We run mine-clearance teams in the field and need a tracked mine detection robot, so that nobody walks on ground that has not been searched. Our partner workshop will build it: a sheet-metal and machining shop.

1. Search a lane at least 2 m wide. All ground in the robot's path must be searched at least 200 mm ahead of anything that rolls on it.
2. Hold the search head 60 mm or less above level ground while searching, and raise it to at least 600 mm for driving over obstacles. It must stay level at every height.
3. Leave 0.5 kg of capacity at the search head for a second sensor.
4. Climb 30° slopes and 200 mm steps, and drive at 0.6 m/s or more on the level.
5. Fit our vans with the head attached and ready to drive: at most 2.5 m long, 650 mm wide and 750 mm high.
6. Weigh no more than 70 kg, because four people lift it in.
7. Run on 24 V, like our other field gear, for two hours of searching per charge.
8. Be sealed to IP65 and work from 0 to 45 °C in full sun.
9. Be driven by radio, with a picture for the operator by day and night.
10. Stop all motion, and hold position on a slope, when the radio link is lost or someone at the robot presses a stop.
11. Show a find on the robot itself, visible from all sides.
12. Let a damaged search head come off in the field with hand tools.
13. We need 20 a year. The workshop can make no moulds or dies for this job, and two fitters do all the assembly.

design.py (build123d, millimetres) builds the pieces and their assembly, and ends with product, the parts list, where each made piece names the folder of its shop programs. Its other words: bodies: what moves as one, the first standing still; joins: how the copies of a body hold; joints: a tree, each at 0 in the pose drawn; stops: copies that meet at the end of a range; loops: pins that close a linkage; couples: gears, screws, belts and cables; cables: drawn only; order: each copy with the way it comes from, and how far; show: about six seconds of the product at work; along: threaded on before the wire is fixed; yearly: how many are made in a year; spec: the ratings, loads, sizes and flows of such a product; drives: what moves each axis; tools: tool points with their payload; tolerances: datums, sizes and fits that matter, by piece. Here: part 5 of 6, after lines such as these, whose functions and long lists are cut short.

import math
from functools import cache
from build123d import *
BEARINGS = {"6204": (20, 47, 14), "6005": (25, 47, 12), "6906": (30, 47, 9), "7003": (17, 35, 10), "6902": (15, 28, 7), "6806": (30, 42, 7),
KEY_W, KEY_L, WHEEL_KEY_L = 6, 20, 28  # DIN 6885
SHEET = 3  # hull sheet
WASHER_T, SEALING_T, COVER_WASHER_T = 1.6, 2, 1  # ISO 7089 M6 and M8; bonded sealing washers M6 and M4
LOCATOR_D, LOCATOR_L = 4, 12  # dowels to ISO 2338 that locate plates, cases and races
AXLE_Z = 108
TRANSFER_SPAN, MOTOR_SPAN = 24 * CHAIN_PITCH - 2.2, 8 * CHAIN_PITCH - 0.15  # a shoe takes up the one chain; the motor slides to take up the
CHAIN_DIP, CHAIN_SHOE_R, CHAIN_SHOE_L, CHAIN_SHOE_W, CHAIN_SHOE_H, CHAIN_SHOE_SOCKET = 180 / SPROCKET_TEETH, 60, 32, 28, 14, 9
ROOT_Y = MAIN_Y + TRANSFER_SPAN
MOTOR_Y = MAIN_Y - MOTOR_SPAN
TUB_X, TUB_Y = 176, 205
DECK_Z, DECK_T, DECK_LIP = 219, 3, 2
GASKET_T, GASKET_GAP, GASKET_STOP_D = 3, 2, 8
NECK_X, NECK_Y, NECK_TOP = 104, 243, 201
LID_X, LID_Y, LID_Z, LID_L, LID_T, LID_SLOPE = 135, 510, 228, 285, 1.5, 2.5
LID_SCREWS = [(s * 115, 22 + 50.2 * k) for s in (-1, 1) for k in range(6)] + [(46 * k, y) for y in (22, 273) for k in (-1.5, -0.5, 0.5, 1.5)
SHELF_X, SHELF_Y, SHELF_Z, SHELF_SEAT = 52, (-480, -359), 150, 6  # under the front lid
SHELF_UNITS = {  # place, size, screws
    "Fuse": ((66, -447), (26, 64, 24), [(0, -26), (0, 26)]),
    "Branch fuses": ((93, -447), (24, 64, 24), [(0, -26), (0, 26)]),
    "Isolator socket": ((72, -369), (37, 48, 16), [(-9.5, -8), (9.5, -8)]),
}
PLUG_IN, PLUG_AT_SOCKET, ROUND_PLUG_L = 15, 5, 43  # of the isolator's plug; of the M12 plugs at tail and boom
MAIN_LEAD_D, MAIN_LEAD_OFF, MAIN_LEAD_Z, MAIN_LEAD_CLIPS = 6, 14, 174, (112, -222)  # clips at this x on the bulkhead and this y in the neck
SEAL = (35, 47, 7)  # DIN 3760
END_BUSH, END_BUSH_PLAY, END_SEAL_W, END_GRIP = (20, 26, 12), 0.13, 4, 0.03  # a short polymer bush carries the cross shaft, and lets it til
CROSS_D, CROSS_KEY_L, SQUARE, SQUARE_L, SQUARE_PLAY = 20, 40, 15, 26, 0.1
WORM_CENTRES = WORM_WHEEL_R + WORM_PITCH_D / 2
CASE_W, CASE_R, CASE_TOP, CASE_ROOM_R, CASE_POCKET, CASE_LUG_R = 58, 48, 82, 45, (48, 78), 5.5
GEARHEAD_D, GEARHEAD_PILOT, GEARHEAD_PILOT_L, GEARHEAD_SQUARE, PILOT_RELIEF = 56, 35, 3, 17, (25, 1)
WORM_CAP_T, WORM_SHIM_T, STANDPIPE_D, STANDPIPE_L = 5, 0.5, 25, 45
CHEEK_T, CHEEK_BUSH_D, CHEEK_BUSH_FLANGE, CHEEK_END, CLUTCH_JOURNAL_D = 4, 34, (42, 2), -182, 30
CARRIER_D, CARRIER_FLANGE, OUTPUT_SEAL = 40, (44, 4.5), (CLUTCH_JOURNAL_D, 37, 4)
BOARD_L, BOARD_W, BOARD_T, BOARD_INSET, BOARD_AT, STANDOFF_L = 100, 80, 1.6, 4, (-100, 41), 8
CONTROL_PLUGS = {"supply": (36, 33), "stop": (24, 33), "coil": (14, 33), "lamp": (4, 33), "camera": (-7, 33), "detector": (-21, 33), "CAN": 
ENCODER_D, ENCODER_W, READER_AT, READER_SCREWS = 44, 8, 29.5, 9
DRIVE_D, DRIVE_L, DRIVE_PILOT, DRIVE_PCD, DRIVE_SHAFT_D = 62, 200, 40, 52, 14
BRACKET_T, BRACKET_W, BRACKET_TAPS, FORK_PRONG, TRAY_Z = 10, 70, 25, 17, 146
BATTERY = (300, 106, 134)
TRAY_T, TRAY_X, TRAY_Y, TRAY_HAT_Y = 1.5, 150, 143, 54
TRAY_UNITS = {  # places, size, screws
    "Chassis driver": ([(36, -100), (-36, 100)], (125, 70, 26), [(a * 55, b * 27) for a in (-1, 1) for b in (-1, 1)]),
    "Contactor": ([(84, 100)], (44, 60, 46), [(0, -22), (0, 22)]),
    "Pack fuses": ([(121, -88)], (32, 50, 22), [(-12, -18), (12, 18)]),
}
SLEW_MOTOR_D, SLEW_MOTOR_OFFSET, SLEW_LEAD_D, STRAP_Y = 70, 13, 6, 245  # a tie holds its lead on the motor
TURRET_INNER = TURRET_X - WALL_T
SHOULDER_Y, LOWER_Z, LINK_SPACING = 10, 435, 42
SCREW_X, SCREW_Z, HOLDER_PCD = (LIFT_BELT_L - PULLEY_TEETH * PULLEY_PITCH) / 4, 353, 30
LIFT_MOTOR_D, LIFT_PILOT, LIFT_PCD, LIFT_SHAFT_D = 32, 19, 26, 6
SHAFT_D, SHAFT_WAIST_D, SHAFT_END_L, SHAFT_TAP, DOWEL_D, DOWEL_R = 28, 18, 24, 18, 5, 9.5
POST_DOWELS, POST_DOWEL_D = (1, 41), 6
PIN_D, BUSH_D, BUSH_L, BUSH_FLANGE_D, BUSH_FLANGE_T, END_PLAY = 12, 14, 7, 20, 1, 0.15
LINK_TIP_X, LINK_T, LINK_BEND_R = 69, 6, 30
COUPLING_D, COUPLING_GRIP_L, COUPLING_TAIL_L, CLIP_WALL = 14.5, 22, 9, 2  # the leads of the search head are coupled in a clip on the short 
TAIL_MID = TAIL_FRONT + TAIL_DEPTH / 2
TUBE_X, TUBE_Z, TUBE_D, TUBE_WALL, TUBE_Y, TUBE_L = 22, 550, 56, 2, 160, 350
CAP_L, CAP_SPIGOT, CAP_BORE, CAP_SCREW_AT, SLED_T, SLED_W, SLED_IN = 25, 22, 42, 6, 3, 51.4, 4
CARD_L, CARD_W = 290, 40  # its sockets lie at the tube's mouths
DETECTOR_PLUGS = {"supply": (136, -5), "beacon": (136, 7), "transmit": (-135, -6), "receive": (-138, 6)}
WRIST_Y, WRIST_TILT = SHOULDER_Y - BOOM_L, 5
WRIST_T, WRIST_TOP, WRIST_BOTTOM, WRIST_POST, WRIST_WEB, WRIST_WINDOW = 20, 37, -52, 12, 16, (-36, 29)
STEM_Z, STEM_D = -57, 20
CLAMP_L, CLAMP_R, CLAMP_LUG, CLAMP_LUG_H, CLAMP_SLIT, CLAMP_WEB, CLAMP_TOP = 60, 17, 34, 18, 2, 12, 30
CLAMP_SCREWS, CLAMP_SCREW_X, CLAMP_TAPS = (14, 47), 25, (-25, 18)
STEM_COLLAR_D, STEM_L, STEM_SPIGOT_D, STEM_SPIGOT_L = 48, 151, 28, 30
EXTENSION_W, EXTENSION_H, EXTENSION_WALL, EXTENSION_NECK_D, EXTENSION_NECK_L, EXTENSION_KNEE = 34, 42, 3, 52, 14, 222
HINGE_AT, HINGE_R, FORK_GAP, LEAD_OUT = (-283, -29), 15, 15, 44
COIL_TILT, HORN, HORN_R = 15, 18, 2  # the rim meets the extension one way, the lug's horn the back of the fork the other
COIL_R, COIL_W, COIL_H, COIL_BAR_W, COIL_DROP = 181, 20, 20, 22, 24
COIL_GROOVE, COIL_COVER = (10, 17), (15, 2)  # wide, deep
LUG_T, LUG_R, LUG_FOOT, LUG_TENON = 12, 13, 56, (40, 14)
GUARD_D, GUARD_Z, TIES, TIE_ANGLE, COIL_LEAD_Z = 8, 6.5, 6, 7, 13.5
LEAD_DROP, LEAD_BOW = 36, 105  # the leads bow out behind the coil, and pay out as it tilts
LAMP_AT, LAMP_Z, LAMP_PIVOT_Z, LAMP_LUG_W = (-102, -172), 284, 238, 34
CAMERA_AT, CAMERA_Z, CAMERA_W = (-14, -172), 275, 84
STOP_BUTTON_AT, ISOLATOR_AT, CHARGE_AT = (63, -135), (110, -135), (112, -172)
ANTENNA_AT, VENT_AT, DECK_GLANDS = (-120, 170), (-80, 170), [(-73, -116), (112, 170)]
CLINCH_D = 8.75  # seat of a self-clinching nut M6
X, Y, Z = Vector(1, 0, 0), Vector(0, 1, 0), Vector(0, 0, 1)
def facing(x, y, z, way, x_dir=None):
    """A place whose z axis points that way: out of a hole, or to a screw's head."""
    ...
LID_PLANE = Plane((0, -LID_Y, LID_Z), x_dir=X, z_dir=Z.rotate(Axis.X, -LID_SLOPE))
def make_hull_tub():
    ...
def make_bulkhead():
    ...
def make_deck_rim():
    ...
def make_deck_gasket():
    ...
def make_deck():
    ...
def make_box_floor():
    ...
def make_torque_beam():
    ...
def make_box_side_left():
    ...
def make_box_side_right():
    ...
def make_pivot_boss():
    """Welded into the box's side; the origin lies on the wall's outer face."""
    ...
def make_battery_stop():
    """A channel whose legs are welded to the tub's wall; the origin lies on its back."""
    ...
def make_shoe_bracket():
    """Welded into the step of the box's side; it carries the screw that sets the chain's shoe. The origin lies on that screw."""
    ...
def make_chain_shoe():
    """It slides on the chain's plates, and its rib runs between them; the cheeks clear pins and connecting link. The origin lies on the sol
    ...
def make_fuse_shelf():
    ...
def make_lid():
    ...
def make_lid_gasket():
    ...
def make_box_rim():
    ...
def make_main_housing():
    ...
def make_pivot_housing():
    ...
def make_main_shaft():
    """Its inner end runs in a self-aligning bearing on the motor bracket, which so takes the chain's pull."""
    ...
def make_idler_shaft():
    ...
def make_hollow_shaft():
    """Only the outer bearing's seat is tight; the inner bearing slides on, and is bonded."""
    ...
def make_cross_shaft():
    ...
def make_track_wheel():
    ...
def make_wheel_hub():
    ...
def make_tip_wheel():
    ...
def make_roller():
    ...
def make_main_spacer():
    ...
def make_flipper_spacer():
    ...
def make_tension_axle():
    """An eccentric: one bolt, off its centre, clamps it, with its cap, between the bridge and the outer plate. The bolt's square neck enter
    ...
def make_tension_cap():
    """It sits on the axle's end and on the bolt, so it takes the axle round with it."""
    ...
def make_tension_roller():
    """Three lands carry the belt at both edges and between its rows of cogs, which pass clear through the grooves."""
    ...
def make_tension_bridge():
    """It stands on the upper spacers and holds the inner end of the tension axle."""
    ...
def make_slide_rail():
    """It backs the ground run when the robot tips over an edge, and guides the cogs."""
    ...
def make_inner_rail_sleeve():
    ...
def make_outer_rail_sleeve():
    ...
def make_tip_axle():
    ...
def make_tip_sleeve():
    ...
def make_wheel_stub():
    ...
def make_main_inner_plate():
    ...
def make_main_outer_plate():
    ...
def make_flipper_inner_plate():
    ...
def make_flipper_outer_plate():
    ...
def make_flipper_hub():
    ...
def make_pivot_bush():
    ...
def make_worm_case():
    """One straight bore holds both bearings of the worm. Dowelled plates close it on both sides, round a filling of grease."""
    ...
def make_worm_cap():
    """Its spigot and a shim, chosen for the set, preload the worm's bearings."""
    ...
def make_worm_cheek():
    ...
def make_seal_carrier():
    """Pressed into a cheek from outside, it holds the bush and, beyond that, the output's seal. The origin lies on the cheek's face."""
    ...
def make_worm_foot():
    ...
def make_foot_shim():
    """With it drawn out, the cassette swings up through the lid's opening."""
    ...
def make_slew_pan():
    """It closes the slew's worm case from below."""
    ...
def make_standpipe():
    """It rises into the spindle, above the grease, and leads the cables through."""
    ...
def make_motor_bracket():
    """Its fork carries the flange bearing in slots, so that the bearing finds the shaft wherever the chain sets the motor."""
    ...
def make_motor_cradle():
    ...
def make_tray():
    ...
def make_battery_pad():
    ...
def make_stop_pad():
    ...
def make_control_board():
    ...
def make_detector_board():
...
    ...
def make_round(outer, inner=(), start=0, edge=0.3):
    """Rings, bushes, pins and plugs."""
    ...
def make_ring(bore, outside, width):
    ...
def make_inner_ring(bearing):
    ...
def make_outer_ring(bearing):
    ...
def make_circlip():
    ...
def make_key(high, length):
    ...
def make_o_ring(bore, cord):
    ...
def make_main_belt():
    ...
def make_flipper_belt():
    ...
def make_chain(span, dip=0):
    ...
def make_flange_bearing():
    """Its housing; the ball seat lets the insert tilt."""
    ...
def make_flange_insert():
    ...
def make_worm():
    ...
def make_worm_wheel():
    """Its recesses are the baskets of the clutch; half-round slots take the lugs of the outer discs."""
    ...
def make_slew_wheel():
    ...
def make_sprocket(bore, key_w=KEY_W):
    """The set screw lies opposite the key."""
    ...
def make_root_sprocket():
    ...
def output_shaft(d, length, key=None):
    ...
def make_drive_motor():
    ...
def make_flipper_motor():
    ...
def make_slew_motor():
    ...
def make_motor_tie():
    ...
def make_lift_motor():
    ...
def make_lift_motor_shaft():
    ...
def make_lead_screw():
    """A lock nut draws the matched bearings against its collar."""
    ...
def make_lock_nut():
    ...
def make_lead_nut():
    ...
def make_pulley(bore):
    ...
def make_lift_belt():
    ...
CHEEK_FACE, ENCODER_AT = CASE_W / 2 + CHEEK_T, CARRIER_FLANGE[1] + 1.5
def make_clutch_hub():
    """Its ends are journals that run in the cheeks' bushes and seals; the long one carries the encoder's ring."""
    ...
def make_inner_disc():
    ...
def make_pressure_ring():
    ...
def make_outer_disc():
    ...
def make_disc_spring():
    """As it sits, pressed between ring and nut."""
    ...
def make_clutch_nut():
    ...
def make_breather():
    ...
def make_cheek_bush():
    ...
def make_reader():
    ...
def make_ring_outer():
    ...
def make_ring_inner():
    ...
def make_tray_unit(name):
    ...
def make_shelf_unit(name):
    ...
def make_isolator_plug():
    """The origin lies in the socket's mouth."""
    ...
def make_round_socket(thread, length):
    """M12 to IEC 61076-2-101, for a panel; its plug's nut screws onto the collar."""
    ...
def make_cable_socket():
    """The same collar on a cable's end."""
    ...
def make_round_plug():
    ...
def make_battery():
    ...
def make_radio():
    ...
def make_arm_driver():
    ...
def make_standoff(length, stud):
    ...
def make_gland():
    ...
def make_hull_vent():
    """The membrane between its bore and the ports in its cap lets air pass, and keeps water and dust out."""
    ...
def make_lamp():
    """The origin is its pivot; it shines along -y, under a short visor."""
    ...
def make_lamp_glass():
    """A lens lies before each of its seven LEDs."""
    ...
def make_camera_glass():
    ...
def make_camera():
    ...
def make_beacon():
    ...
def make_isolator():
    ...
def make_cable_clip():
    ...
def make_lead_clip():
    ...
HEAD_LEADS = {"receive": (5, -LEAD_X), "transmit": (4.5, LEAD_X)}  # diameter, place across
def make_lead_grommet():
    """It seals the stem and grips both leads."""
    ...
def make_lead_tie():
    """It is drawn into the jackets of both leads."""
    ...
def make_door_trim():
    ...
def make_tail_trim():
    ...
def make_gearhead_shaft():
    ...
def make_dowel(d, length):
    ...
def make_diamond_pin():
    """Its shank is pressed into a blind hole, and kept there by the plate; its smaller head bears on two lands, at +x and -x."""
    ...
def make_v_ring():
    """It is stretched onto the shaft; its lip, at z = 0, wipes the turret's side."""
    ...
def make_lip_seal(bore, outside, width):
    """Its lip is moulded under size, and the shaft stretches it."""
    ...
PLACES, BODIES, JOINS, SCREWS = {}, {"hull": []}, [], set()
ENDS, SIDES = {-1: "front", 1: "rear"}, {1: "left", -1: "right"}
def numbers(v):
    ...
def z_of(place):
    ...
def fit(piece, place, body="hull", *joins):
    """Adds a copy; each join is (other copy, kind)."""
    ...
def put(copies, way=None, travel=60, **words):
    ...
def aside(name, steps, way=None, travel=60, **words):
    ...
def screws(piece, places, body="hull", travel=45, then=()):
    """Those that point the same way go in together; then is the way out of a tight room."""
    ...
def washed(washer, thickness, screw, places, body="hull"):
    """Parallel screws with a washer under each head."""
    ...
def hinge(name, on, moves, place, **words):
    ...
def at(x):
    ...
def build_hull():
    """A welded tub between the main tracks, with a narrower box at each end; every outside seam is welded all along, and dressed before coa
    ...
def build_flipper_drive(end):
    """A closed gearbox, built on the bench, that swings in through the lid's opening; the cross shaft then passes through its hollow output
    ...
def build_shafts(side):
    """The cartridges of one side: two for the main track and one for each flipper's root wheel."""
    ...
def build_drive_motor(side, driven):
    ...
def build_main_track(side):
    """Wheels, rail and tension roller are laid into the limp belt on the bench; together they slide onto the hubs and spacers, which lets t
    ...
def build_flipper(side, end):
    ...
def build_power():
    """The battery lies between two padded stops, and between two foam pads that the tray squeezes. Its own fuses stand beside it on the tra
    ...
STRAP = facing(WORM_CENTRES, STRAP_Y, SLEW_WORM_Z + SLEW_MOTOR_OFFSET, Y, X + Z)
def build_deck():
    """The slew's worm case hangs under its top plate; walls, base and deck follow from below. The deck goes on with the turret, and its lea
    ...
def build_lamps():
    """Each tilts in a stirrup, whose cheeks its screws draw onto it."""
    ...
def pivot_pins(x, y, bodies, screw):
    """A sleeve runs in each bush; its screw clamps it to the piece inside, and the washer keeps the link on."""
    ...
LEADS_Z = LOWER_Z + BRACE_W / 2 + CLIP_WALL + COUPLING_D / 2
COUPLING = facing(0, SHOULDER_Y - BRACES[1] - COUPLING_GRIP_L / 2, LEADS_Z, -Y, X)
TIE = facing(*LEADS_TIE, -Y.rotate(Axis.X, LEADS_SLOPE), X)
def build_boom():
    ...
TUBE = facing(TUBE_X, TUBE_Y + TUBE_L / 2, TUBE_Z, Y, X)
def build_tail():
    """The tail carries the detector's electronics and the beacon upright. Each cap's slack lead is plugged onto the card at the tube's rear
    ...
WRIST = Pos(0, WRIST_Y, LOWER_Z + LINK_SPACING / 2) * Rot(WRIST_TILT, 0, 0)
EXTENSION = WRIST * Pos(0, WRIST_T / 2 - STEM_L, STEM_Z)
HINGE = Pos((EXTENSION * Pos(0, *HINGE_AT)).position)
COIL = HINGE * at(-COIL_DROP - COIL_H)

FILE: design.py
def build_head():
    """No metal lies ahead of the stem, but for the winding."""
    jaw, ahead = WRIST * Pos(0, -WRIST_T / 2, STEM_Z), -Plane(WRIST).y_dir
    frame, clamp = fit("Wrist frame", WRIST, "wrist"), fit("Wrist clamp", jaw, "wrist")
    bench = put(frame) + put(clamp, ahead) + screws("Cap screw M5x30", [WRIST * facing(0, WRIST_T / 2, z, Y) for z in CLAMP_TAPS], "wrist")
    steps = aside("wrist", bench, -Y) + pivot_pins(LINK_TIP_X, WRIST_Y, ("wrist", "wrist"), "Cap screw M8x20")
    stem = fit("Head stem", WRIST * facing(0, WRIST_T / 2, STEM_Z, -Y), "wrist", (clamp, "clamp"))
    grommet = fit("Lead grommet", WRIST * facing(0, WRIST_T / 2, STEM_Z, Y, X), "wrist", (stem, "press"))  # leads and plug pass the clamp's bore, so that the head comes off whole
    steps += aside("extension", put(stem) + put(fit("Extension", EXTENSION, "wrist", (stem, "glue")), ahead) + put(grommet, -ahead), ahead, 110)
    steps += put(fit("Head plug", COUPLING * at(PLUG_AT_SOCKET), "lower boom"), -Y, 30) + put(fit("Lead tie", TIE, "lower boom"), in_place="tied")
    steps += screws("Cap screw M5x16", [jaw * Pos(CLAMP_SCREW_X, -y, CLAMP_LUG_H / 2) for y in CLAMP_SCREWS], "wrist")
    ring, up = fit("Coil ring", COIL, "coil"), z_of(COIL)
    lug, guard = fit("Coil lug", HINGE, "coil", (ring, "glue")), fit("Rim winding", COIL * at(GUARD_Z) * Rot(0, 0, 90), "coil")
    bench = put(ring) + put(fit("Winding", COIL * at(COIL_COVER[1]), "coil", (ring, "glue")), -up) + put(fit("Coil cover", COIL, "coil", (ring, "glue")), -up) + put(lug, up) + put(guard, -up)
    bench += put([fit("Cable tie", COIL * Rot(0, 0, TIE_ANGLE + 360 * k / TIES), "coil", (ring, "tie"), (guard, "tie")) for k in range(TIES)], in_place="tied")
    for side in SIDES:
        bench += put(fit("Friction washer", HINGE * facing(side * LUG_T / 2, 0, 0, side * X), "coil", (lug, "glue")), side * X)
    steps += aside("coil", bench, -Z) + put(fit("Hinge screw", HINGE * facing(EXTENSION_W / 2, 0, 0, X), "wrist"), X) + put(fit("Hinge nut", HINGE * facing(-EXTENSION_W / 2, 0, 0, -X), "wrist"), -X)
    hinge("wrist", "lower boom", "wrist", facing(0, WRIST_Y, LOWER_Z, X))
    hinge("coil", "wrist", "coil", facing(*HINGE.position, -X), range=[-COIL_TILT, COIL_TILT], holds_by=["Friction washer-1", "Extension-1"])
    return steps


def lid_place(end):
    return Rot(0, 0, 90 + 90 * end) * LID_PLANE.location


def build_lid_gasket(end):
    lid = lid_place(end)
    return put(fit("Lid gasket", lid * at(-LID_T - GASKET_T)), Z) + put([fit("Gasket stop", lid * Pos(*p, -LID_T - GASKET_GAP)) for p in LID_SCREWS], z_of(lid))


def build_lid(end):
    """The rear lid slides in under the slew motor, where its screws have hexagon heads for a spanner."""
    lid, spots = lid_place(end), [lid_place(end) * Pos(*p) for p in LID_SCREWS]
    covered = [p for p in spots if abs(p.position.X - WORM_CENTRES) < 40 and 0 < p.position.Y < TAIL_MID]
    steps = put(fit("Lid", lid * at(-LID_T)), path=[[0, 0, 4], numbers(-110 * Plane(lid).y_dir), [0, 0, 60]])
    for spot in covered:
        aside_x = math.copysign(40, spot.position.X - WORM_CENTRES) * X
        steps += put(fit("Cover washer", spot), path=[[0, 0, 2], numbers(aside_x), [0, 0, 100]]) + screws("Hex screw M4x10", [spot * at(COVER_WASHER_T)], travel=12, then=(aside_x, 100 * Z))
    return steps + washed("Cover washer", COVER_WASHER_T, "Button screw M4x10", [p for p in spots if p not in covered])


ORDER = aside("hull", build_hull()) + build_flipper_drive(-1) + build_flipper_drive(1)
SHAFTS = {side: build_shafts(side) for side in SIDES}
ORDER += [step for side in SIDES for step in SHAFTS[side][0]]
for side in SIDES:
    ORDER += build_drive_motor(side, SHAFTS[side][1]) + build_main_track(side) + build_flipper(side, -1) + build_flipper(side, 1)
ORDER += build_power() + build_lid_gasket(-1) + build_lid_gasket(1) + build_deck() + build_lamps() + build_lid(-1) + build_lid(1) + build_boom() + build_tail() + build_head()


# ================================================================ cables
CABLES, RED, BLACK, GREY, PALE = [], "red rubber", "black rubber", "grey rubber", "#d5d3c6 rubber"
PLUG_X, PLUG_Z, UNIT_X = -CHEEK_FACE - STANDOFF_L - BOARD_T, AXLE_Z + BOARD_AT[1], CHEEK_FACE + 22
LANE_Z, DRIVER_TOP, CONTACTOR_TOP, PACK_FUSE_TOP = 207.5, *(TRAY_Z + TRAY_T + size[2] for _, size, _ in TRAY_UNITS.values())
FUSE_TOP = SHELF_Z + SHEET + SHELF_UNITS["Fuse"][1][2]
SLACK = 300  # radius of the free loops


def cable(d, finish, *way):
    """Straight runs from corner to corner. A name says which body holds the corners that follow, a number their radius: three diameters at least."""
    body, radius, corners, radii = "hull", 0, [], []
    for item in way:
        if isinstance(item, str):
            body = item
        elif isinstance(item, int):
            radius = item
        else:
            corners.append((body, Vector(item)))
            radii.append(max(radius, 3 * d + 0.5))
    legs = [b - a for (_, a), (_, b) in zip(corners, corners[1:])]
    wanted = [0, *(r * math.tan(math.radians(a.get_angle(b)) / 2) for r, a, b in zip(radii[1:], legs, legs[1:])), 0]
    through = []
    for k, leg in enumerate(legs):
        share = min(1, leg.length / (wanted[k] + wanted[k + 1] or 1))
        ends = [(corners[k][0], corners[k][1] + leg.normalized() * wanted[k] * share), (corners[k + 1][0], corners[k + 1][1] - leg.normalized() * wanted[k + 1] * share)]
        short = (ends[0][1] - ends[1][1]).length < 1
        through += [[on, [round(c, 2) for c in p], numbers(leg.normalized())] for on, p in (ends if not short else ends[:1] if k < len(legs) - 1 else ends[1:])]
    CABLES.append({"d": d, "finish": finish, "through": [b for a, b in zip([None, *through], through) if not a or a[1] != b[1]]})


def from_plug(name, lane_x, rise=0, shift=0):
    """Out of a socket of the control board, into its lane toward the tub."""
    u, v = CONTROL_PLUGS[name]
    y, z = -ROOT_Y - BOARD_AT[0] - u + shift, PLUG_Z + v
    return (PLUG_X, y, z), (lane_x, y, z), *[(lane_x, y + 22, z + rise)] * bool(rise), (lane_x, -TUB_Y, z + rise)


def from_arm_driver(y, z, lane_x):
    return (-UNIT_X, y, z), (lane_x, y, z)


def lay_power():
    face, (_, socket_y), deep = BATTERY[1] / 2, SHELF_UNITS["Isolator socket"][0], SHELF_UNITS["Isolator socket"][1][1]
    back, plug, fuses, isolator = socket_y - deep / 2, socket_y + 1.5 * deep - PLUG_IN, SHELF_UNITS["Fuse"][0][1] + SHELF_UNITS["Fuse"][1][1] / 2, DECK_Z - DECK_T - 32
    ((_, y),), (_, length, _), _ = TRAY_UNITS["Pack fuses"]
    lane_x, lane_y = NECK_X - SHEET - MAIN_LEAD_OFF, SHEET - TUB_Y + MAIN_LEAD_OFF
    for d, finish, x in ((MAIN_LEAD_D, RED, 126), (5, BLACK, 114)):  # the only unfused lengths, 10 mm each: plus and charging port to the pack's fuses
        cable(d, finish, (x, -face, 165), (x, y + length / 2, 165))
    clipped = [(138, lane_y, MAIN_LEAD_Z), (lane_x, lane_y, MAIN_LEAD_Z), (lane_x, -245, MAIN_LEAD_Z)]
    cable(MAIN_LEAD_D, RED, (132, y - length / 2, 157), (132, -125, 157), (138, -150, 157), *clipped, (100, -290, 200), (94, -340, 207), (66, -400, 207), (66, -455, 207), (66, -455, FUSE_TOP))  # on to the fuse in the nose
    cable(6, RED, (64, fuses, 161), (64, back, 161))  # fuse to the isolator's socket
    cable(6, RED, (64, plug, 161), (64, -148, 161), (103, -148, 161), (103, -148, isolator))  # its plug to the isolator
    cable(6, RED, (76, plug, 161), (76, -180, 161), (120, -180, 161), (120, -142, 161), (120, -142, isolator))  # and back
    cable(6, RED, (80, back, 161), (80, back - 19, 161), (80, back - 19, 199), (80, -310, 199), (80, -250, 192), (80, -120, 192), (84, -75, LANE_Z), (96, 20, 216), (96, 95, 216), (96, 95, CONTACTOR_TOP))  # socket to contactor
    cable(6, RED, (62, 100, 162), (26.5, 100, 162))  # contactor to the rear driver
    cable(6, RED, (72, 80, CONTACTOR_TOP), (72, 80, 214), (72, -69, LANE_Z), (72, -69, DRIVER_TOP))  # and to the front driver
    for finish, y, lane in ((RED, 262, -68), (BLACK, 272, -73)):  # on to the arm driver
        cable(4, finish, *from_arm_driver(y, 160, lane), (lane, 135, 160))
    cable(5, BLACK, (*CHARGE_AT, DECK_Z - 18), (*CHARGE_AT, 184), (60, CHARGE_AT[1], 184), (60, -320, 180), (97, -360, 178), (97, -390, 166), (97, fuses, 166))  # charging pair, to its fuse
    cable(5, BLACK, (100, -431, FUSE_TOP), (100, -431, 194), (100, -330, 194), (70, -300, 173), (70, -163, 173), (148, -163, 175), (148, -100, 190), (114, -100, 190), (114, -100, PACK_FUSE_TOP))  # and on to the pack's fuse
    cable(3, RED, (87, back, 166), (87, fuses, 166))  # socket to the control board's fuse
    cable(3, RED, *from_plug("supply", -54, shift=-2.5)[:2], (-54, -420, 186), (-54, -462, 202), (86, -462, 196), (86, -462, FUSE_TOP))
    cable(3, BLACK, *from_plug("supply", -90, 6, 2.5), (-90, -150, 188), (-90, -90, 158), (-26.5, -90, 158))
    for s, x, terminal in ((-1, -75, -26.5), (1, -122, -98.5)):  # battery minus to each driver
        cable(6, BLACK, (x, s * face, 165), (x, s * 76, 165), (terminal, s * 76, 165))
    for s in ENDS:  # the rear driver's set, and the same turned half round for the front one
        half = lambda *way: [(s * x, s * y, z) for x, y, z in way]
        cable(8, GREY, *half((-34, 135, 160), (-34, 162, 160), (-34, 162, AXLE_Z), (-34, MOTOR_Y + DRIVE_D / 2, AXLE_Z)))  # drive motor
        cable(7, GREY, *half((0, 135, 158), (0, ROOT_Y - CASE_R - 175, 158)))  # flipper motor
        cable(3, GREY, *half((-43, ROOT_Y - 36, AXLE_Z), (-43, 340, AXLE_Z - 6), (-43, 235, AXLE_Z - 6), (-43, 190, 160), (-43, 135, 160)))  # flipper encoder


def lay_signals():
    cable(4, GREY, *from_plug("CAN", -56), (-56, -110, 160), (-26.5, -110, 160))
    cable(4, GREY, (20, -69, DRIVER_TOP), (20, -69, LANE_Z), (20, 69, LANE_Z), (20, 69, DRIVER_TOP))
    cable(4, GREY, *from_arm_driver(282, 160, -78), (-78, 135, 160))
    cable(3, GREY, *from_plug("stop", -85, 6), (-85, -180, 188), (-85, -153, 204), (45, -153, 204), (45, -135, 200), (55, -135, 200))
    cable(3, GREY, *from_plug("coil", -80, 6), (-80, -142, 194), (36, -142, 194), (36, -100, 194), (36, -70, LANE_Z), (36, 85, LANE_Z), (36, 85, 180), (62, 85, 180))  # the contactor's coil
    for name, lane, (x, y), z, back in (("camera", -70.7, CAMERA_AT, CAMERA_Z, 36), ("lamp", -75.3, LAMP_AT, LAMP_Z, 30)):
        gland = DECK_GLANDS[0][1]
        cable(4, BLACK, *from_plug(name, lane), (lane, gland, 182), (lane, gland, z), (x, gland, z), (x, y + back, z))
    cable(5, GREY, *from_plug("radio", -59), (-59, -170, 168), (-142, -170, 168), (-142, -105, 175), (-142, -70, LANE_Z), (-142, 100, LANE_Z), (-142, 156, 200), (74, 156, 200), (74, 190, 172), (74, 290, 175), (UNIT_X, 290, 175))
    cable(3, BLACK, (*ANTENNA_AT, DECK_Z - 14), (*ANTENNA_AT, 194), (65, ANTENNA_AT[1], 194), (65, 190, 170), (65, 265, 170), (UNIT_X, 265, 170))
    (x, y), motor_lead = DECK_GLANDS[1], lambda r, z: (STRAP * Pos(r, 0, z)).position
    strapped = [motor_lead((SLEW_MOTOR_D + SLEW_LEAD_D) / 2, z) for z in (40, -22)]
    cable(SLEW_LEAD_D, BLACK, *from_arm_driver(310, 185, -78), (-78, 145, 185), (80, 145, 185), (x, y, 185), (x, y, 264), (100, 215, 262), (94, 275, 250), (96, 306, 280), *strapped, motor_lead(SLEW_MOTOR_D / 2, -31))  # slew motor


def lay_arm():
    """Three cables rise side by side through the spindle. Each then makes a loose turn about it, which opens and closes as the turret slews."""
    rise = lambda x, y, top: [(x, y, LANE_Z), (x, y, top), "turret"]
    left, right, fore, aft = 43, -33, -28, 41
    turn = lambda spots, z0, z1: [27, *[(x, y, z0 + (z1 - z0) * k / (len(spots) - 1)) for k, (x, y) in enumerate(spots)], 0]
    inside = [*from_arm_driver(275, 177, -74), (-74, 110, 178), (5, 110, 180), (5, 68, LANE_Z), *rise(5, 27, 366), (right, 27, 366)]
    cable(6, GREY, *inside, *turn([(right, fore), (left, fore), (left, aft), (right, aft), (right, fore)], 366, 375), (left, fore, 377), (SCREW_X - 7, fore, 366))  # lift motor
    inside = [*from_arm_driver(262, 177, -65), (-65, 130, 177), (-65, 100, 195), (-3, 80, LANE_Z), *rise(-3, 33, 390), (right, 33, 390)]
    cable(3, GREY, *inside, *turn([(right, fore), (left, fore), (left, aft - 4), (right, aft - 4), (right, fore), (left, fore)], 390, 400), (70, SHOULDER_Y, 410), (TURRET_INNER - 14, SHOULDER_Y, 410))  # shoulder encoder
    card_z, front, rear = TUBE_Z + SLED_T / 2 + STANDOFF_L + BOARD_T, TUBE_Y - CAP_L, TUBE_Y + TUBE_L + CAP_L
    on_card = lambda name: (TUBE_X - DETECTOR_PLUGS[name][1], TUBE.position.Y + math.copysign(CARD_L / 2 - 2, DETECTOR_PLUGS[name][0]), card_z)
    tail_plug = rear + PLUG_AT_SOCKET + ROUND_PLUG_L
    inside = [*from_plug("detector", -64.5), (-64.5, -110, 182), (-60, -75, LANE_Z), (-60, 19.5, LANE_Z), *rise(-2, 19.5, 339), (left, 19.5, 339)]
    inside += [*turn([(left, fore), (right, fore), (right, 60), (left, 60), (left, fore), (right, fore), (right, 45)], 340, SCREW_Z), (0, 88, SCREW_Z), (0, 145, SCREW_Z)]
    loop = [SLACK, (0, 170, SCREW_Z), (12, 235, 317), (30, 345, 317), (45, 395, 337), (50, 490, 312), 45, (50, 597, 274), "tail", 28, (TUBE_X, 622, TUBE_Z - 1.5), 0]
    cable(7, BLACK, *inside, *loop, (TUBE_X, tail_plug, TUBE_Z - 1.5))
    over_tube = [(TUBE_X, TAIL_MID + 85, TUBE_Z + 32), (TUBE_X, TAIL_MID + 62, TUBE_Z + 46)]
    cable(3, BLACK, "tail", (TUBE_X, tail_plug, TUBE_Z + 3.5), 14, (TUBE_X, tail_plug + 16, TUBE_Z + 3.5), (TUBE_X, tail_plug + 12, TUBE_Z + 32), *over_tube, (TUBE_X, TAIL_MID + 44, TUBE_Z + 46))  # the beacon, on the same plug
    for d, name, x in ((5, "supply", 2.5), (3, "beacon", -3)):
        plug = Vector(on_card(name))
        cable(d, GREY, "tail", (TUBE_X + x, rear - 8, TUBE_Z), (TUBE_X + x, rear - 20, TUBE_Z), plug + 12 * Y, plug)
    for name, finish, bow, rim in (("receive", PALE, (-90, 606, 40), (-8, COIL_R + GUARD_D, GUARD_Z)), ("transmit", BLACK, (-50, 628, 135), (0, COIL_R - 5, COIL_LEAD_Z))):
        d, x = HEAD_LEADS[name]
        stem, tied, coupled = lambda y, drop=0: (WRIST * Pos(x, WRIST_T / 2 + y, STEM_Z - drop)).position, *(lambda z, place=place: (place * Pos(x, 0, z)).position for place in (TIE, COUPLING))
        out, end, plug = -STEM_L - LEAD_OUT, (COIL * Pos(rim)).position, Vector(on_card(name))
        inside = ["tail", plug, plug - 10 * Y, (TUBE_X + x, front + 18, TUBE_Z), (TUBE_X + x, front - 25, TUBE_Z)]
        arch = ["lower boom", SLACK, (TUBE_X + x, 65, TUBE_Z), (18 + x, *bow[:2]), tied(-bow[2]), tied(0), tied(80), (x, -405, LEADS_Z)]
        cable(d, finish, *inside, *arch, coupled(-COUPLING_TAIL_L - COUPLING_GRIP_L))
        slack = ["lower boom", coupled(PLUG_AT_SOCKET + ROUND_PLUG_L), 100, (x, -655, LEADS_Z), "wrist", 22, stem(18, -80), 0]  # the loop behind the wrist pays out as the boom rises
        cable(d, finish, *slack, stem(18), stem(out), stem(out, LEAD_DROP), (COIL * Pos(rim[0], COIL_R + LEAD_BOW, rim[2])).position, "coil", end)


lay_power()
lay_signals()
lay_arm()


if __name__ == "__main__":
    assembly = Compound(children=[
        *[place * piece for piece in [make_hull_tub()] for place in PLACES["Hull tub"]],  # Hull tub
        *[place * piece for piece in [make_deck_rim()] for place in PLACES["Deck rim"]],  # Deck rim
        *[place * piece for piece in [make_bulkhead()] for place in PLACES["Bulkhead"]],  # Bulkhead
        *[place * piece for piece in [make_box_floor()] for place in PLACES["Box floor"]],  # Box floor
        *[place * piece for piece in [make_box_side_left()] for place in PLACES["Box side left"]],  # Box side left
        *[place * piece for piece in [make_box_side_right()] for place in PLACES["Box side right"]],  # Box side right
        *[place * piece for piece in [make_box_rim()] for place in PLACES["Box rim"]],  # Box rim
        *[place * piece for piece in [make_torque_beam()] for place in PLACES["Torque beam"]],  # Torque beam
        *[place * piece for piece in [make_shoe_bracket()] for place in PLACES["Shoe bracket"]],  # Shoe bracket
        *[place * piece for piece in [make_fuse_shelf()] for place in PLACES["Fuse shelf"]],  # Fuse shelf
        *[place * piece for piece in [make_pivot_boss()] for place in PLACES["Pivot boss"]],  # Pivot boss
        *[place * piece for piece in [make_battery_stop()] for place in PLACES["Battery stop"]],  # Battery stop
        *[place * piece for piece in [make_worm_case()] for place in PLACES["Worm case"]],  # Worm case
        *[place * piece for piece in [make_worm()] for place in PLACES["Worm"]],  # Worm
        *[place * piece for piece in [make_outer_ring("7003")] for place in PLACES["Bearing 7003 outer"]],  # Bearing 7003 outer
        *[place * piece for piece in [make_inner_ring("7003")] for place in PLACES["Bearing 7003 inner"]],  # Bearing 7003 inner
        *[place * piece for piece in [make_ring(PILOT_RELIEF[0], GEARHEAD_PILOT - 0.1, WORM_SHIM_T)] for place in PLACES["Worm shim"]],  # Worm shim
        *[place * piece for piece in [make_worm_cap()] for place in PLACES["Worm cap"]],  # Worm cap
        *[place * piece for piece in [make_cap_screw(4, 110)] for place in PLACES["Cap screw M4x110"]],  # Cap screw M4x110
        *[place * piece for piece in [make_button_screw(6, 6)] for place in PLACES["Button screw M6x6"]],  # Button screw M6x6
        *[place * piece for piece in [make_dowel(LOCATOR_D, LOCATOR_L)] for place in PLACES["Dowel 4x12"]],  # Dowel 4x12
        *[place * piece for piece in [make_diamond_pin()] for place in PLACES["Diamond pin"]],  # Diamond pin
        *[place * piece for piece in [make_flipper_motor()] for place in PLACES["Flipper motor"]],  # Flipper motor
        *[place * piece for piece in [make_gearhead_shaft()] for place in PLACES["Flipper motor shaft"]],  # Flipper motor shaft
        *[place * piece for piece in [make_worm_cheek()] for place in PLACES["Worm cheek"]],  # Worm cheek
        *[place * piece for piece in [make_worm_foot()] for place in PLACES["Worm foot"]],  # Worm foot
        *[place * piece for piece in [make_foot_shim()] for place in PLACES["Foot shim"]],  # Foot shim
        *[place * piece for piece in [make_cap_screw(6, 16)] for place in PLACES["Cap screw M6x16"]],  # Cap screw M6x16
        *[place * piece for piece in [make_clutch_hub()] for place in PLACES["Clutch hub"]],  # Clutch hub
        *[place * piece for piece in [make_worm_wheel()] for place in PLACES["Worm wheel"]],  # Worm wheel
        *[place * piece for piece in [make_clutch_nut()] for place in PLACES["Clutch nut"]],  # Clutch nut
        *[place * piece for piece in [make_inner_disc()] for place in PLACES["Inner disc"]],  # Inner disc
        *[place * piece for piece in [make_outer_disc()] for place in PLACES["Outer disc"]],  # Outer disc
        *[place * piece for piece in [make_pressure_ring()] for place in PLACES["Pressure ring"]],  # Pressure ring
        *[place * piece for piece in [make_disc_spring()] for place in PLACES["Disc spring"]],  # Disc spring
        *[place * piece for piece in [make_seal_carrier()] for place in PLACES["Seal carrier"]],  # Seal carrier
        *[place * piece for piece in [make_lip_seal(*OUTPUT_SEAL)] for place in PLACES["Output seal"]],  # Output seal
        *[place * piece for piece in [make_breather()] for place in PLACES["Breather"]],  # Breather
        *[place * piece for piece in [make_reader()] for place in PLACES["Encoder head"]],  # Encoder head
        *[place * piece for piece in [make_cap_screw(3, 20)] for place in PLACES["Cap screw M3x20"]],  # Cap screw M3x20
        *[place * piece for piece in [make_standoff(STANDOFF_L, 5)] for place in PLACES["Standoff"]],  # Standoff
        *[place * piece for piece in [make_control_board()] for place in PLACES["Control board"]],  # Control board
        *[place * piece for piece in [make_button_screw(3, 6)] for place in PLACES["Button screw M3x6"]],  # Button screw M3x6
        *[place * piece for piece in [make_ring(6.2, 16, SEALING_T)] for place in PLACES["Sealing washer"]],  # Sealing washer
        *[place * piece for piece in [make_button_screw(6, 25)] for place in PLACES["Button screw M6x25"]],  # Button screw M6x25
        *[place * piece for piece in [make_cross_shaft()] for place in PLACES["Cross shaft"]],  # Cross shaft
        *[place * piece for piece in [make_key(6, CROSS_KEY_L)] for place in PLACES["Key 6x6x40"]],  # Key 6x6x40
        *[place * piece for piece in [make_cheek_bush()] for place in PLACES["Cheek bush"]],  # Cheek bush
        *[place * piece for piece in [make_ring(CLUTCH_JOURNAL_D, ENCODER_D, ENCODER_W)] for place in PLACES["Flipper encoder ring"]],  # Flipper encoder ring
        *[place * piece for piece in [make_radio()] for place in PLACES["Radio"]],  # Radio
        *[place * piece for piece in [make_button_screw(3, 8)] for place in PLACES["Button screw M3x8"]],  # Button screw M3x8
        *[place * piece for piece in [make_main_inner_plate()] for place in PLACES["Main inner plate"]],  # Main inner plate
        *[place * piece for piece in [make_main_spacer()] for place in PLACES["Main spacer"]],  # Main spacer
        *[place * piece for piece in [make_cap_screw(8, 20)] for place in PLACES["Cap screw M8x20"]],  # Cap screw M8x20
        *[place * piece for piece in [make_main_housing()] for place in PLACES["Main housing"]],  # Main housing
        *[place * piece for piece in [make_idler_shaft()] for place in PLACES["Idler shaft"]],  # Idler shaft
        *[place * piece for piece in [make_outer_ring("6204")] for place in PLACES["Bearing 6204 outer"]],  # Bearing 6204 outer
        *[place * piece for piece in [make_inner_ring("6204")] for place in PLACES["Bearing 6204 inner"]],  # Bearing 6204 inner
        *[place * piece for piece in [make_outer_ring("6005")] for place in PLACES["Bearing 6005 outer"]],  # Bearing 6005 outer
        *[place * piece for piece in [make_inner_ring("6005")] for place in PLACES["Bearing 6005 inner"]],  # Bearing 6005 inner
        *[place * piece for piece in [make_lip_seal(*SEAL)] for place in PLACES["Lip seal"]],  # Lip seal
        *[place * piece for piece in [make_outer_ring("6902")] for place in PLACES["Bearing 6902 outer"]],  # Bearing 6902 outer
        *[place * piece for piece in [make_inner_ring("6902")] for place in PLACES["Bearing 6902 inner"]],  # Bearing 6902 inner
        *[place * piece for piece in [make_sprocket(20)] for place in PLACES["Main sprocket"]],  # Main sprocket
        *[place * piece for piece in [make_key(6, KEY_L)] for place in PLACES["Key 6x6x20"]],  # Key 6x6x20
        *[place * piece for piece in [make_set_screw(5, 8)] for place in PLACES["Set screw M5x8"]],  # Set screw M5x8

        *[place * piece for piece in [make_cap_screw(5, 16)] for place in PLACES["Cap screw M5x16"]],  # Cap screw M5x16
        *[place * piece for piece in [make_main_shaft()] for place in PLACES["Main shaft"]],  # Main shaft
        *[place * piece for piece in [make_pivot_housing()] for place in PLACES["Pivot housing"]],  # Pivot housing
        *[place * piece for piece in [make_hollow_shaft()] for place in PLACES["Hollow shaft"]],  # Hollow shaft
        *[place * piece for piece in [make_outer_ring("6906")] for place in PLACES["Bearing 6906 outer"]],  # Bearing 6906 outer
        *[place * piece for piece in [make_inner_ring("6906")] for place in PLACES["Bearing 6906 inner"]],  # Bearing 6906 inner
        *[place * piece for piece in [make_ring(END_BUSH[0] + END_BUSH_PLAY, *END_BUSH[1:])] for place in PLACES["End bush"]],  # End bush
        *[place * piece for piece in [make_lip_seal(*END_BUSH[:2], END_SEAL_W)] for place in PLACES["End seal"]],  # End seal
        *[place * piece for piece in [make_root_sprocket()] for place in PLACES["Root sprocket"]],  # Root sprocket
        *[place * piece for piece in [make_set_screw(5, 6)] for place in PLACES["Set screw M5x6"]],  # Set screw M5x6
        *[place * piece for piece in [make_cap_screw(5, 12)] for place in PLACES["Cap screw M5x12"]],  # Cap screw M5x12
        *[place * piece for piece in [make_chain(TRANSFER_SPAN, CHAIN_DIP)] for place in PLACES["Transfer chain"]],  # Transfer chain
        *[place * piece for piece in [make_chain_shoe()] for place in PLACES["Chain shoe"]],  # Chain shoe
        *[place * piece for piece in [make_set_screw(8, 60)] for place in PLACES["Set screw M8x60"]],  # Set screw M8x60
        *[place * piece for piece in [make_nut(8, 13, 6.8)] for place in PLACES["Nut M8"]],  # Nut M8
        *[place * piece for piece in [make_drive_motor()] for place in PLACES["Drive motor"]],  # Drive motor
        *[place * piece for piece in [output_shaft(DRIVE_SHAFT_D, 43, (5, 9, 20, 42))] for place in PLACES["Drive motor shaft"]],  # Drive motor shaft
        *[place * piece for piece in [make_motor_bracket()] for place in PLACES["Motor bracket"]],  # Motor bracket
        *[place * piece for piece in [make_flange_bearing()] for place in PLACES["Flange bearing"]],  # Flange bearing
        *[place * piece for piece in [make_flange_insert()] for place in PLACES["Flange bearing insert"]],  # Flange bearing insert
        *[place * piece for piece in [make_ring(6.4, 12, WASHER_T)] for place in PLACES["Washer M6"]],  # Washer M6
        *[place * piece for piece in [make_hex_screw(6, 25)] for place in PLACES["Hex screw M6x25"]],  # Hex screw M6x25
        *[place * piece for piece in [make_nut(6, 10, 5.2)] for place in PLACES["Nut M6"]],  # Nut M6
        *[place * piece for piece in [make_button_screw(5, 16)] for place in PLACES["Button screw M5x16"]],  # Button screw M5x16
        *[place * piece for piece in [make_sprocket(DRIVE_SHAFT_D, 5)] for place in PLACES["Motor sprocket"]],  # Motor sprocket
        *[place * piece for piece in [make_set_screw(5, 12)] for place in PLACES["Set screw M5x12"]],  # Set screw M5x12
        *[place * piece for piece in [make_motor_cradle()] for place in PLACES["Motor cradle"]],  # Motor cradle
        *[place * piece for piece in [make_button_screw(6, 16)] for place in PLACES["Button screw M6x16"]],  # Button screw M6x16
        *[place * piece for piece in [make_chain(MOTOR_SPAN)] for place in PLACES["Motor chain"]],  # Motor chain
        *[place * piece for piece in [make_track_wheel()] for place in PLACES["Track wheel"]],  # Track wheel
        *[place * piece for piece in [make_wheel_hub()] for place in PLACES["Wheel hub"]],  # Wheel hub
        *[place * piece for piece in [make_key(6, WHEEL_KEY_L)] for place in PLACES["Key 6x6x28"]],  # Key 6x6x28
        *[place * piece for piece in [make_circlip()] for place in PLACES["Circlip"]],  # Circlip
        *[place * piece for piece in [make_main_belt()] for place in PLACES["Main belt"]],  # Main belt
        *[place * piece for piece in [make_button_screw(5, 20)] for place in PLACES["Button screw M5x20"]],  # Button screw M5x20
        *[place * piece for piece in [make_main_outer_plate()] for place in PLACES["Main outer plate"]],  # Main outer plate
        *[place * piece for piece in [make_wheel_stub()] for place in PLACES["Wheel stub"]],  # Wheel stub
        *[place * piece for piece in [make_cap_screw(8, 16)] for place in PLACES["Cap screw M8x16"]],  # Cap screw M8x16
        *[place * piece for piece in [make_button_screw(8, 16)] for place in PLACES["Button screw M8x16"]],  # Button screw M8x16
        *[place * piece for piece in [make_tension_axle()] for place in PLACES["Tension axle"]],  # Tension axle
        *[place * piece for piece in [make_tension_cap()] for place in PLACES["Tension cap"]],  # Tension cap
        *[place * piece for piece in [make_tension_roller()] for place in PLACES["Tension roller"]],  # Tension roller
        *[place * piece for piece in [make_outer_ring("6806")] for place in PLACES["Bearing 6806 outer"]],  # Bearing 6806 outer
        *[place * piece for piece in [make_inner_ring("6806")] for place in PLACES["Bearing 6806 inner"]],  # Bearing 6806 inner
        *[place * piece for piece in [make_tension_bridge()] for place in PLACES["Tension bridge"]],  # Tension bridge
        *[place * piece for piece in [make_carriage_bolt()] for place in PLACES["Carriage bolt"]],  # Carriage bolt
        *[place * piece for piece in [make_slide_rail()] for place in PLACES["Slide rail"]],  # Slide rail
        *[place * piece for piece in [make_inner_rail_sleeve()] for place in PLACES["Inner rail sleeve"]],  # Inner rail sleeve
        *[place * piece for piece in [make_outer_rail_sleeve()] for place in PLACES["Outer rail sleeve"]],  # Outer rail sleeve
        *[place * piece for piece in [make_ring(8.4, 16, WASHER_T)] for place in PLACES["Washer M8"]],  # Washer M8
        *[place * piece for piece in [make_roller()] for place in PLACES["Roller"]],  # Roller
        *[place * piece for piece in [make_flipper_inner_plate()] for place in PLACES["Flipper inner plate"]],  # Flipper inner plate
        *[place * piece for piece in [make_pivot_bush()] for place in PLACES["Pivot bush"]],  # Pivot bush
        *[place * piece for piece in [make_flipper_spacer()] for place in PLACES["Flipper spacer"]],  # Flipper spacer
        *[place * piece for piece in [make_tip_wheel()] for place in PLACES["Tip wheel"]],  # Tip wheel
        *[place * piece for piece in [make_tip_axle()] for place in PLACES["Tip axle"]],  # Tip axle
        *[place * piece for piece in [make_tip_sleeve()] for place in PLACES["Tip sleeve"]],  # Tip sleeve
        *[place * piece for piece in [make_flipper_belt()] for place in PLACES["Flipper belt"]],  # Flipper belt
        *[place * piece for piece in [make_flipper_outer_plate()] for place in PLACES["Flipper outer plate"]],  # Flipper outer plate
        *[place * piece for piece in [make_flipper_hub()] for place in PLACES["Flipper hub"]],  # Flipper hub
        *[place * piece for piece in [make_dowel(LOCATOR_D, 8)] for place in PLACES["Dowel 4x8"]],  # Dowel 4x8
        *[place * piece for piece in [make_battery_pad()] for place in PLACES["Battery pad"]],  # Battery pad
        *[place * piece for piece in [make_stop_pad()] for place in PLACES["Stop pad"]],  # Stop pad
        *[place * piece for piece in [make_door_trim()] for place in PLACES["Door trim"]],  # Door trim
        *[place * piece for piece in [make_lead_clip()] for place in PLACES["Lead clip"]],  # Lead clip
        *[place * piece for piece in [make_tray()] for place in PLACES["Tray"]],  # Tray
        *[place * piece for piece in [make_tray_unit("Chassis driver")] for place in PLACES["Chassis driver"]],  # Chassis driver
        *[place * piece for piece in [make_button_screw(4, 8)] for place in PLACES["Button screw M4x8"]],  # Button screw M4x8
        *[place * piece for piece in [make_arm_driver()] for place in PLACES["Arm driver"]],  # Arm driver
        *[place * piece for piece in [make_tray_unit("Contactor")] for place in PLACES["Contactor"]],  # Contactor
        *[place * piece for piece in [make_tray_unit("Pack fuses")] for place in PLACES["Pack fuses"]],  # Pack fuses
        *[place * piece for piece in [make_shelf_unit("Fuse")] for place in PLACES["Fuse"]],  # Fuse
        *[place * piece for piece in [make_shelf_unit("Branch fuses")] for place in PLACES["Branch fuses"]],  # Branch fuses
        *[place * piece for piece in [make_shelf_unit("Isolator socket")] for place in PLACES["Isolator socket"]],  # Isolator socket
        *[place * piece for piece in [make_isolator_plug()] for place in PLACES["Isolator plug"]],  # Isolator plug
        *[place * piece for piece in [make_battery()] for place in PLACES["Battery"]],  # Battery
        *[place * piece for piece in [make_ring(4.3, GASKET_STOP_D, GASKET_GAP)] for place in PLACES["Gasket stop"]],  # Gasket stop
        *[place * piece for piece in [make_lid_gasket()] for place in PLACES["Lid gasket"]],  # Lid gasket
        *[place * piece for piece in [make_lid()] for place in PLACES["Lid"]],  # Lid
        *[place * piece for piece in [make_ring(4.5, 7, COVER_WASHER_T)] for place in PLACES["Cover washer"]],  # Cover washer
        *[place * piece for piece in [make_button_screw(4, 10)] for place in PLACES["Button screw M4x10"]],  # Button screw M4x10
        *[place * piece for piece in [make_hex_screw(4, 10)] for place in PLACES["Hex screw M4x10"]],  # Hex screw M4x10
        *[place * piece for piece in [make_slew_top()] for place in PLACES["Slew top"]],  # Slew top
        *[place * piece for piece in [make_slew_motor()] for place in PLACES["Slew motor"]],  # Slew motor
        *[place * piece for piece in [make_gearhead_shaft()] for place in PLACES["Slew motor shaft"]],  # Slew motor shaft
        *[place * piece for piece in [make_stop_boss()] for place in PLACES["Stop boss"]],  # Stop boss
        *[place * piece for piece in [make_countersunk_screw(6, 16)] for place in PLACES["Countersunk screw M6x16"]],  # Countersunk screw M6x16
        *[place * piece for piece in [make_ring_outer()] for place in PLACES["Slewing ring outer"]],  # Slewing ring outer
        *[place * piece for piece in [make_ring_inner()] for place in PLACES["Slewing ring inner"]],  # Slewing ring inner
        *[place * piece for piece in [make_cap_screw(5, 14)] for place in PLACES["Cap screw M5x14"]],  # Cap screw M5x14
        *[place * piece for piece in [make_turret_floor()] for place in PLACES["Turret floor"]],  # Turret floor
        *[place * piece for piece in [make_slew_spindle()] for place in PLACES["Slew spindle"]],  # Slew spindle
        *[place * piece for piece in [make_cap_screw(5, 20)] for place in PLACES["Cap screw M5x20"]],  # Cap screw M5x20
        *[place * piece for piece in [make_slew_wheel()] for place in PLACES["Slew wheel"]],  # Slew wheel
        *[place * piece for piece in [make_slew_pan()] for place in PLACES["Slew pan"]],  # Slew pan
        *[place * piece for piece in [make_standpipe()] for place in PLACES["Standpipe"]],  # Standpipe
        *[place * piece for piece in [make_countersunk_screw(5, 16)] for place in PLACES["Countersunk screw M5x16"]],  # Countersunk screw M5x16
        *[place * piece for piece in [make_slew_front_wall()] for place in PLACES["Slew front wall"]],  # Slew front wall
        *[place * piece for piece in [make_slew_rear_wall()] for place in PLACES["Slew rear wall"]],  # Slew rear wall
        *[place * piece for piece in [make_slew_side_wall()] for place in PLACES["Slew side wall"]],  # Slew side wall
        *[place * piece for piece in [make_button_screw(4, 16)] for place in PLACES["Button screw M4x16"]],  # Button screw M4x16
        *[place * piece for piece in [make_gearhead_seal()] for place in PLACES["Gearhead seal"]],  # Gearhead seal
        *[place * piece for piece in [make_motor_tie()] for place in PLACES["Motor tie"]],  # Motor tie
        *[place * piece for piece in [make_cap_screw(6, 8)] for place in PLACES["Cap screw M6x8"]],  # Cap screw M6x8
        *[place * piece for piece in [make_deck()] for place in PLACES["Deck"]],  # Deck
        *[place * piece for piece in [make_slew_base()] for place in PLACES["Slew base"]],  # Slew base
        *[place * piece for piece in [make_round([(CLINCH_D + 0.08, 1.4), (11.1, 4.1)], [(6, 5.5)], -1.4)] for place in PLACES["Clinch nut"]],  # Clinch nut
        *[place * piece for piece in [make_round([(16, 34), (19, 3), (12, 3), (18, 9)], start=-34, edge=1)] for place in PLACES["Stop button"]],  # Stop button
        *[place * piece for piece in [make_nut(16, 19, 4)] for place in PLACES["Stop button nut"]],  # Stop button nut
        *[place * piece for piece in [make_isolator()] for place in PLACES["Isolator"]],  # Isolator
        *[place * piece for piece in [make_nut(22, 27, 6)] for place in PLACES["Isolator nut"]],  # Isolator nut
        *[place * piece for piece in [make_round([(12, 18), (17, 13)], start=-18, edge=1)] for place in PLACES["Charging socket"]],  # Charging socket
        *[place * piece for piece in [make_round([(12, 14), (20, 12), (11, 52)], start=-14, edge=1.5)] for place in PLACES["Antenna"]],  # Antenna
        *[place * piece for piece in [make_hull_vent()] for place in PLACES["Hull vent"]],  # Hull vent
        *[place * piece for piece in [make_gland()] for place in PLACES["Gland"]],  # Gland
        *[place * piece for piece in [make_nut(12, 17, 4)] for place in PLACES["Socket nut"]],  # Socket nut
        *[place * piece for piece in [make_nut(16, 22, 4)] for place in PLACES["Gland nut"]],  # Gland nut
        *[place * piece for piece in [make_deck_gasket()] for place in PLACES["Deck gasket"]],  # Deck gasket
        *[place * piece for piece in [make_camera_stirrup()] for place in PLACES["Camera stirrup"]],  # Camera stirrup
        *[place * piece for piece in [make_button_screw(6, 12)] for place in PLACES["Button screw M6x12"]],  # Button screw M6x12
        *[place * piece for piece in [make_camera()] for place in PLACES["Camera"]],  # Camera
        *[place * piece for piece in [make_camera_glass()] for place in PLACES["Camera glass"]],  # Camera glass
        *[place * piece for piece in [make_button_screw(5, 12)] for place in PLACES["Button screw M5x12"]],  # Button screw M5x12
        *[place * piece for piece in [make_lamp_stirrup()] for place in PLACES["Lamp stirrup"]],  # Lamp stirrup
        *[place * piece for piece in [make_lamp()] for place in PLACES["Lamp"]],  # Lamp
        *[place * piece for piece in [make_lamp_glass()] for place in PLACES["Lamp glass"]],  # Lamp glass
        *[place * piece for piece in [make_cap_screw(5, 45)] for place in PLACES["Cap screw M5x45"]],  # Cap screw M5x45
        *[place * piece for piece in [make_nut(5, 8, 4.7)] for place in PLACES["Nut M5"]],  # Nut M5
        *[place * piece for piece in [make_cross_wall()] for place in PLACES["Cross wall"]],  # Cross wall
        *[place * piece for piece in [make_thrust_housing()] for place in PLACES["Thrust housing"]],  # Thrust housing
        *[place * piece for piece in [make_outer_ring("7000")] for place in PLACES["Bearing 7000 outer"]],  # Bearing 7000 outer
        *[place * piece for piece in [make_inner_ring("7000")] for place in PLACES["Bearing 7000 inner"]],  # Bearing 7000 inner
        *[place * piece for piece in [make_lock_nut()] for place in PLACES["Lock nut"]],  # Lock nut
        *[place * piece for piece in [make_outer_ring("608")] for place in PLACES["Bearing 608 outer"]],  # Bearing 608 outer
        *[place * piece for piece in [make_inner_ring("608")] for place in PLACES["Bearing 608 inner"]],  # Bearing 608 inner
        *[place * piece for piece in [make_button_screw(4, 20)] for place in PLACES["Button screw M4x20"]],  # Button screw M4x20
        *[place * piece for piece in [make_lift_motor()] for place in PLACES["Lift motor"]],  # Lift motor
        *[place * piece for piece in [make_lift_motor_shaft()] for place in PLACES["Lift motor shaft"]],  # Lift motor shaft
        *[place * piece for piece in [make_lead_screw()] for place in PLACES["Lead screw"]],  # Lead screw
        *[place * piece for piece in [make_lead_nut()] for place in PLACES["Lead nut"]],  # Lead nut
        *[place * piece for piece in [make_button_screw(3, 16)] for place in PLACES["Button screw M3x16"]],  # Button screw M3x16
        *[place * piece for piece in [make_pulley(LIFT_SHAFT_D)] for place in PLACES["Motor pulley"]],  # Motor pulley
        *[place * piece for piece in [make_set_screw(4, 5)] for place in PLACES["Set screw M4x5"]],  # Set screw M4x5
        *[place * piece for piece in [make_pulley(BEARINGS["608"][0])] for place in PLACES["Screw pulley"]],  # Screw pulley
        *[place * piece for piece in [make_lift_belt()] for place in PLACES["Lift belt"]],  # Lift belt
        *[place * piece for piece in [make_lift_shaft()] for place in PLACES["Lift shaft"]],  # Lift shaft
        *[place * piece for piece in [make_lift_lever()] for place in PLACES["Lift lever"]],  # Lift lever
        *[place * piece for piece in [make_ring(3.6, 6.08, 36)] for place in PLACES["Lever pin"]],  # Lever pin
        *[place * piece for piece in [make_ring(SHAFT_D, ENCODER_D, ENCODER_W)] for place in PLACES["Shoulder encoder ring"]],  # Shoulder encoder ring
        *[place * piece for piece in [make_turret_side_left()] for place in PLACES["Turret side left"]],  # Turret side left
        *[place * piece for piece in [make_v_ring()] for place in PLACES["V-ring"]],  # V-ring
        *[place * piece for piece in [make_turret_side_right()] for place in PLACES["Turret side right"]],  # Turret side right
        *[place * piece for piece in [make_turret_front()] for place in PLACES["Turret front"]],  # Turret front
        *[place * piece for piece in [make_screw_holder()] for place in PLACES["Screw holder"]],  # Screw holder
        *[place * piece for piece in [make_cap_screw(4, 12)] for place in PLACES["Cap screw M4x12"]],  # Cap screw M4x12
        *[place * piece for piece in [make_button_screw(4, 12)] for place in PLACES["Button screw M4x12"]],  # Button screw M4x12
        *[place * piece for piece in [make_turret_rear()] for place in PLACES["Turret rear"]],  # Turret rear
        *[place * piece for piece in [make_turret_cover()] for place in PLACES["Turret cover"]],  # Turret cover
        *[place * piece for piece in [make_link_b()] for place in PLACES["Link B"]],  # Link B
        *[place * piece for piece in [make_round([(BUSH_FLANGE_D, BUSH_FLANGE_T), (BUSH_D, BUSH_L - BUSH_FLANGE_T)], [(PIN_D + 0.02, BUSH_L)], -BUSH_FLANGE_T)] for place in PLACES["Link bush"]],  # Link bush
        *[place * piece for piece in [make_dowel(DOWEL_D, 14)] for place in PLACES["Link dowel"]],  # Link dowel
        *[place * piece for piece in [make_link_a()] for place in PLACES["Link A"]],  # Link A
        *[place * piece for piece in [make_long_brace()] for place in PLACES["Long brace"]],  # Long brace
        *[place * piece for piece in [make_short_brace()] for place in PLACES["Short brace"]],  # Short brace
        *[place * piece for piece in [make_shoulder_shaft()] for place in PLACES["Shoulder shaft"]],  # Shoulder shaft
        *[place * piece for piece in [make_cable_clip()] for place in PLACES["Cable clip"]],  # Cable clip
        *[place * piece for piece in [make_post()] for place in PLACES["Post"]],  # Post
        *[place * piece for piece in [make_post_spacer()] for place in PLACES["Post spacer"]],  # Post spacer
        *[place * piece for piece in [make_dowel(POST_DOWEL_D, 28)] for place in PLACES["Dowel 6x28"]],  # Dowel 6x28
        *[place * piece for piece in [make_cap_screw(6, 30)] for place in PLACES["Cap screw M6x30"]],  # Cap screw M6x30
        *[place * piece for piece in [make_pivot_sleeve()] for place in PLACES["Pivot sleeve"]],  # Pivot sleeve
        *[place * piece for piece in [make_cap_screw(8, 30)] for place in PLACES["Cap screw M8x30"]],  # Cap screw M8x30
        *[place * piece for piece in [make_tube_saddle()] for place in PLACES["Tube saddle"]],  # Tube saddle
        *[place * piece for piece in [make_tail_lid()] for place in PLACES["Tail lid"]],  # Tail lid
        *[place * piece for piece in [make_tail_cheek()] for place in PLACES["Tail cheek"]],  # Tail cheek
        *[place * piece for piece in [make_tail_cheek_right()] for place in PLACES["Tail cheek right"]],  # Tail cheek right
        *[place * piece for piece in [make_tail_wall()] for place in PLACES["Tail wall"]],  # Tail wall
        *[place * piece for piece in [make_tail_trim()] for place in PLACES["Tail trim"]],  # Tail trim
        *[place * piece for piece in [make_detector_tube()] for place in PLACES["Detector tube"]],  # Detector tube
        *[place * piece for piece in [make_tube_collar()] for place in PLACES["Tube collar"]],  # Tube collar
        *[place * piece for piece in [make_detector_sled()] for place in PLACES["Detector sled"]],  # Detector sled
        *[place * piece for piece in [make_detector_board()] for place in PLACES["Detector board"]],  # Detector board
        *[place * piece for piece in [make_tube_cap()] for place in PLACES["Tube cap"]],  # Tube cap
        *[place * piece for piece in [make_o_ring(48.6, 2)] for place in PLACES["O-ring"]],  # O-ring
        *[place * piece for piece in [make_round_socket(16, 8)] for place in PLACES["Tail socket"]],  # Tail socket
        *[place * piece for piece in [make_round_plug()] for place in PLACES["Tail plug"]],  # Tail plug
        *[place * piece for piece in [make_beacon_plate()] for place in PLACES["Beacon plate"]],  # Beacon plate
        *[place * piece for piece in [make_countersunk_screw(4, 12)] for place in PLACES["Countersunk screw M4x12"]],  # Countersunk screw M4x12
        *[place * piece for piece in [make_countersunk_screw(4, 45)] for place in PLACES["Countersunk screw M4x45"]],  # Countersunk screw M4x45
        *[place * piece for piece in [make_beacon()] for place in PLACES["Beacon"]],  # Beacon
        *[place * piece for piece in [make_wrist_frame()] for place in PLACES["Wrist frame"]],  # Wrist frame
        *[place * piece for piece in [make_wrist_clamp()] for place in PLACES["Wrist clamp"]],  # Wrist clamp
        *[place * piece for piece in [make_cap_screw(5, 30)] for place in PLACES["Cap screw M5x30"]],  # Cap screw M5x30
        *[place * piece for piece in [make_head_stem()] for place in PLACES["Head stem"]],  # Head stem
        *[place * piece for piece in [make_cable_socket()] for place in PLACES["Head socket"]],  # Head socket
        *[place * piece for piece in [make_round_plug()] for place in PLACES["Head plug"]],  # Head plug
        *[place * piece for piece in [make_lead_grommet()] for place in PLACES["Lead grommet"]],  # Lead grommet
        *[place * piece for piece in [make_lead_tie()] for place in PLACES["Lead tie"]],  # Lead tie
        *[place * piece for piece in [make_extension()] for place in PLACES["Extension"]],  # Extension
        *[place * piece for piece in [make_coil_ring()] for place in PLACES["Coil ring"]],  # Coil ring
        *[place * piece for piece in [make_coil_lug()] for place in PLACES["Coil lug"]],  # Coil lug
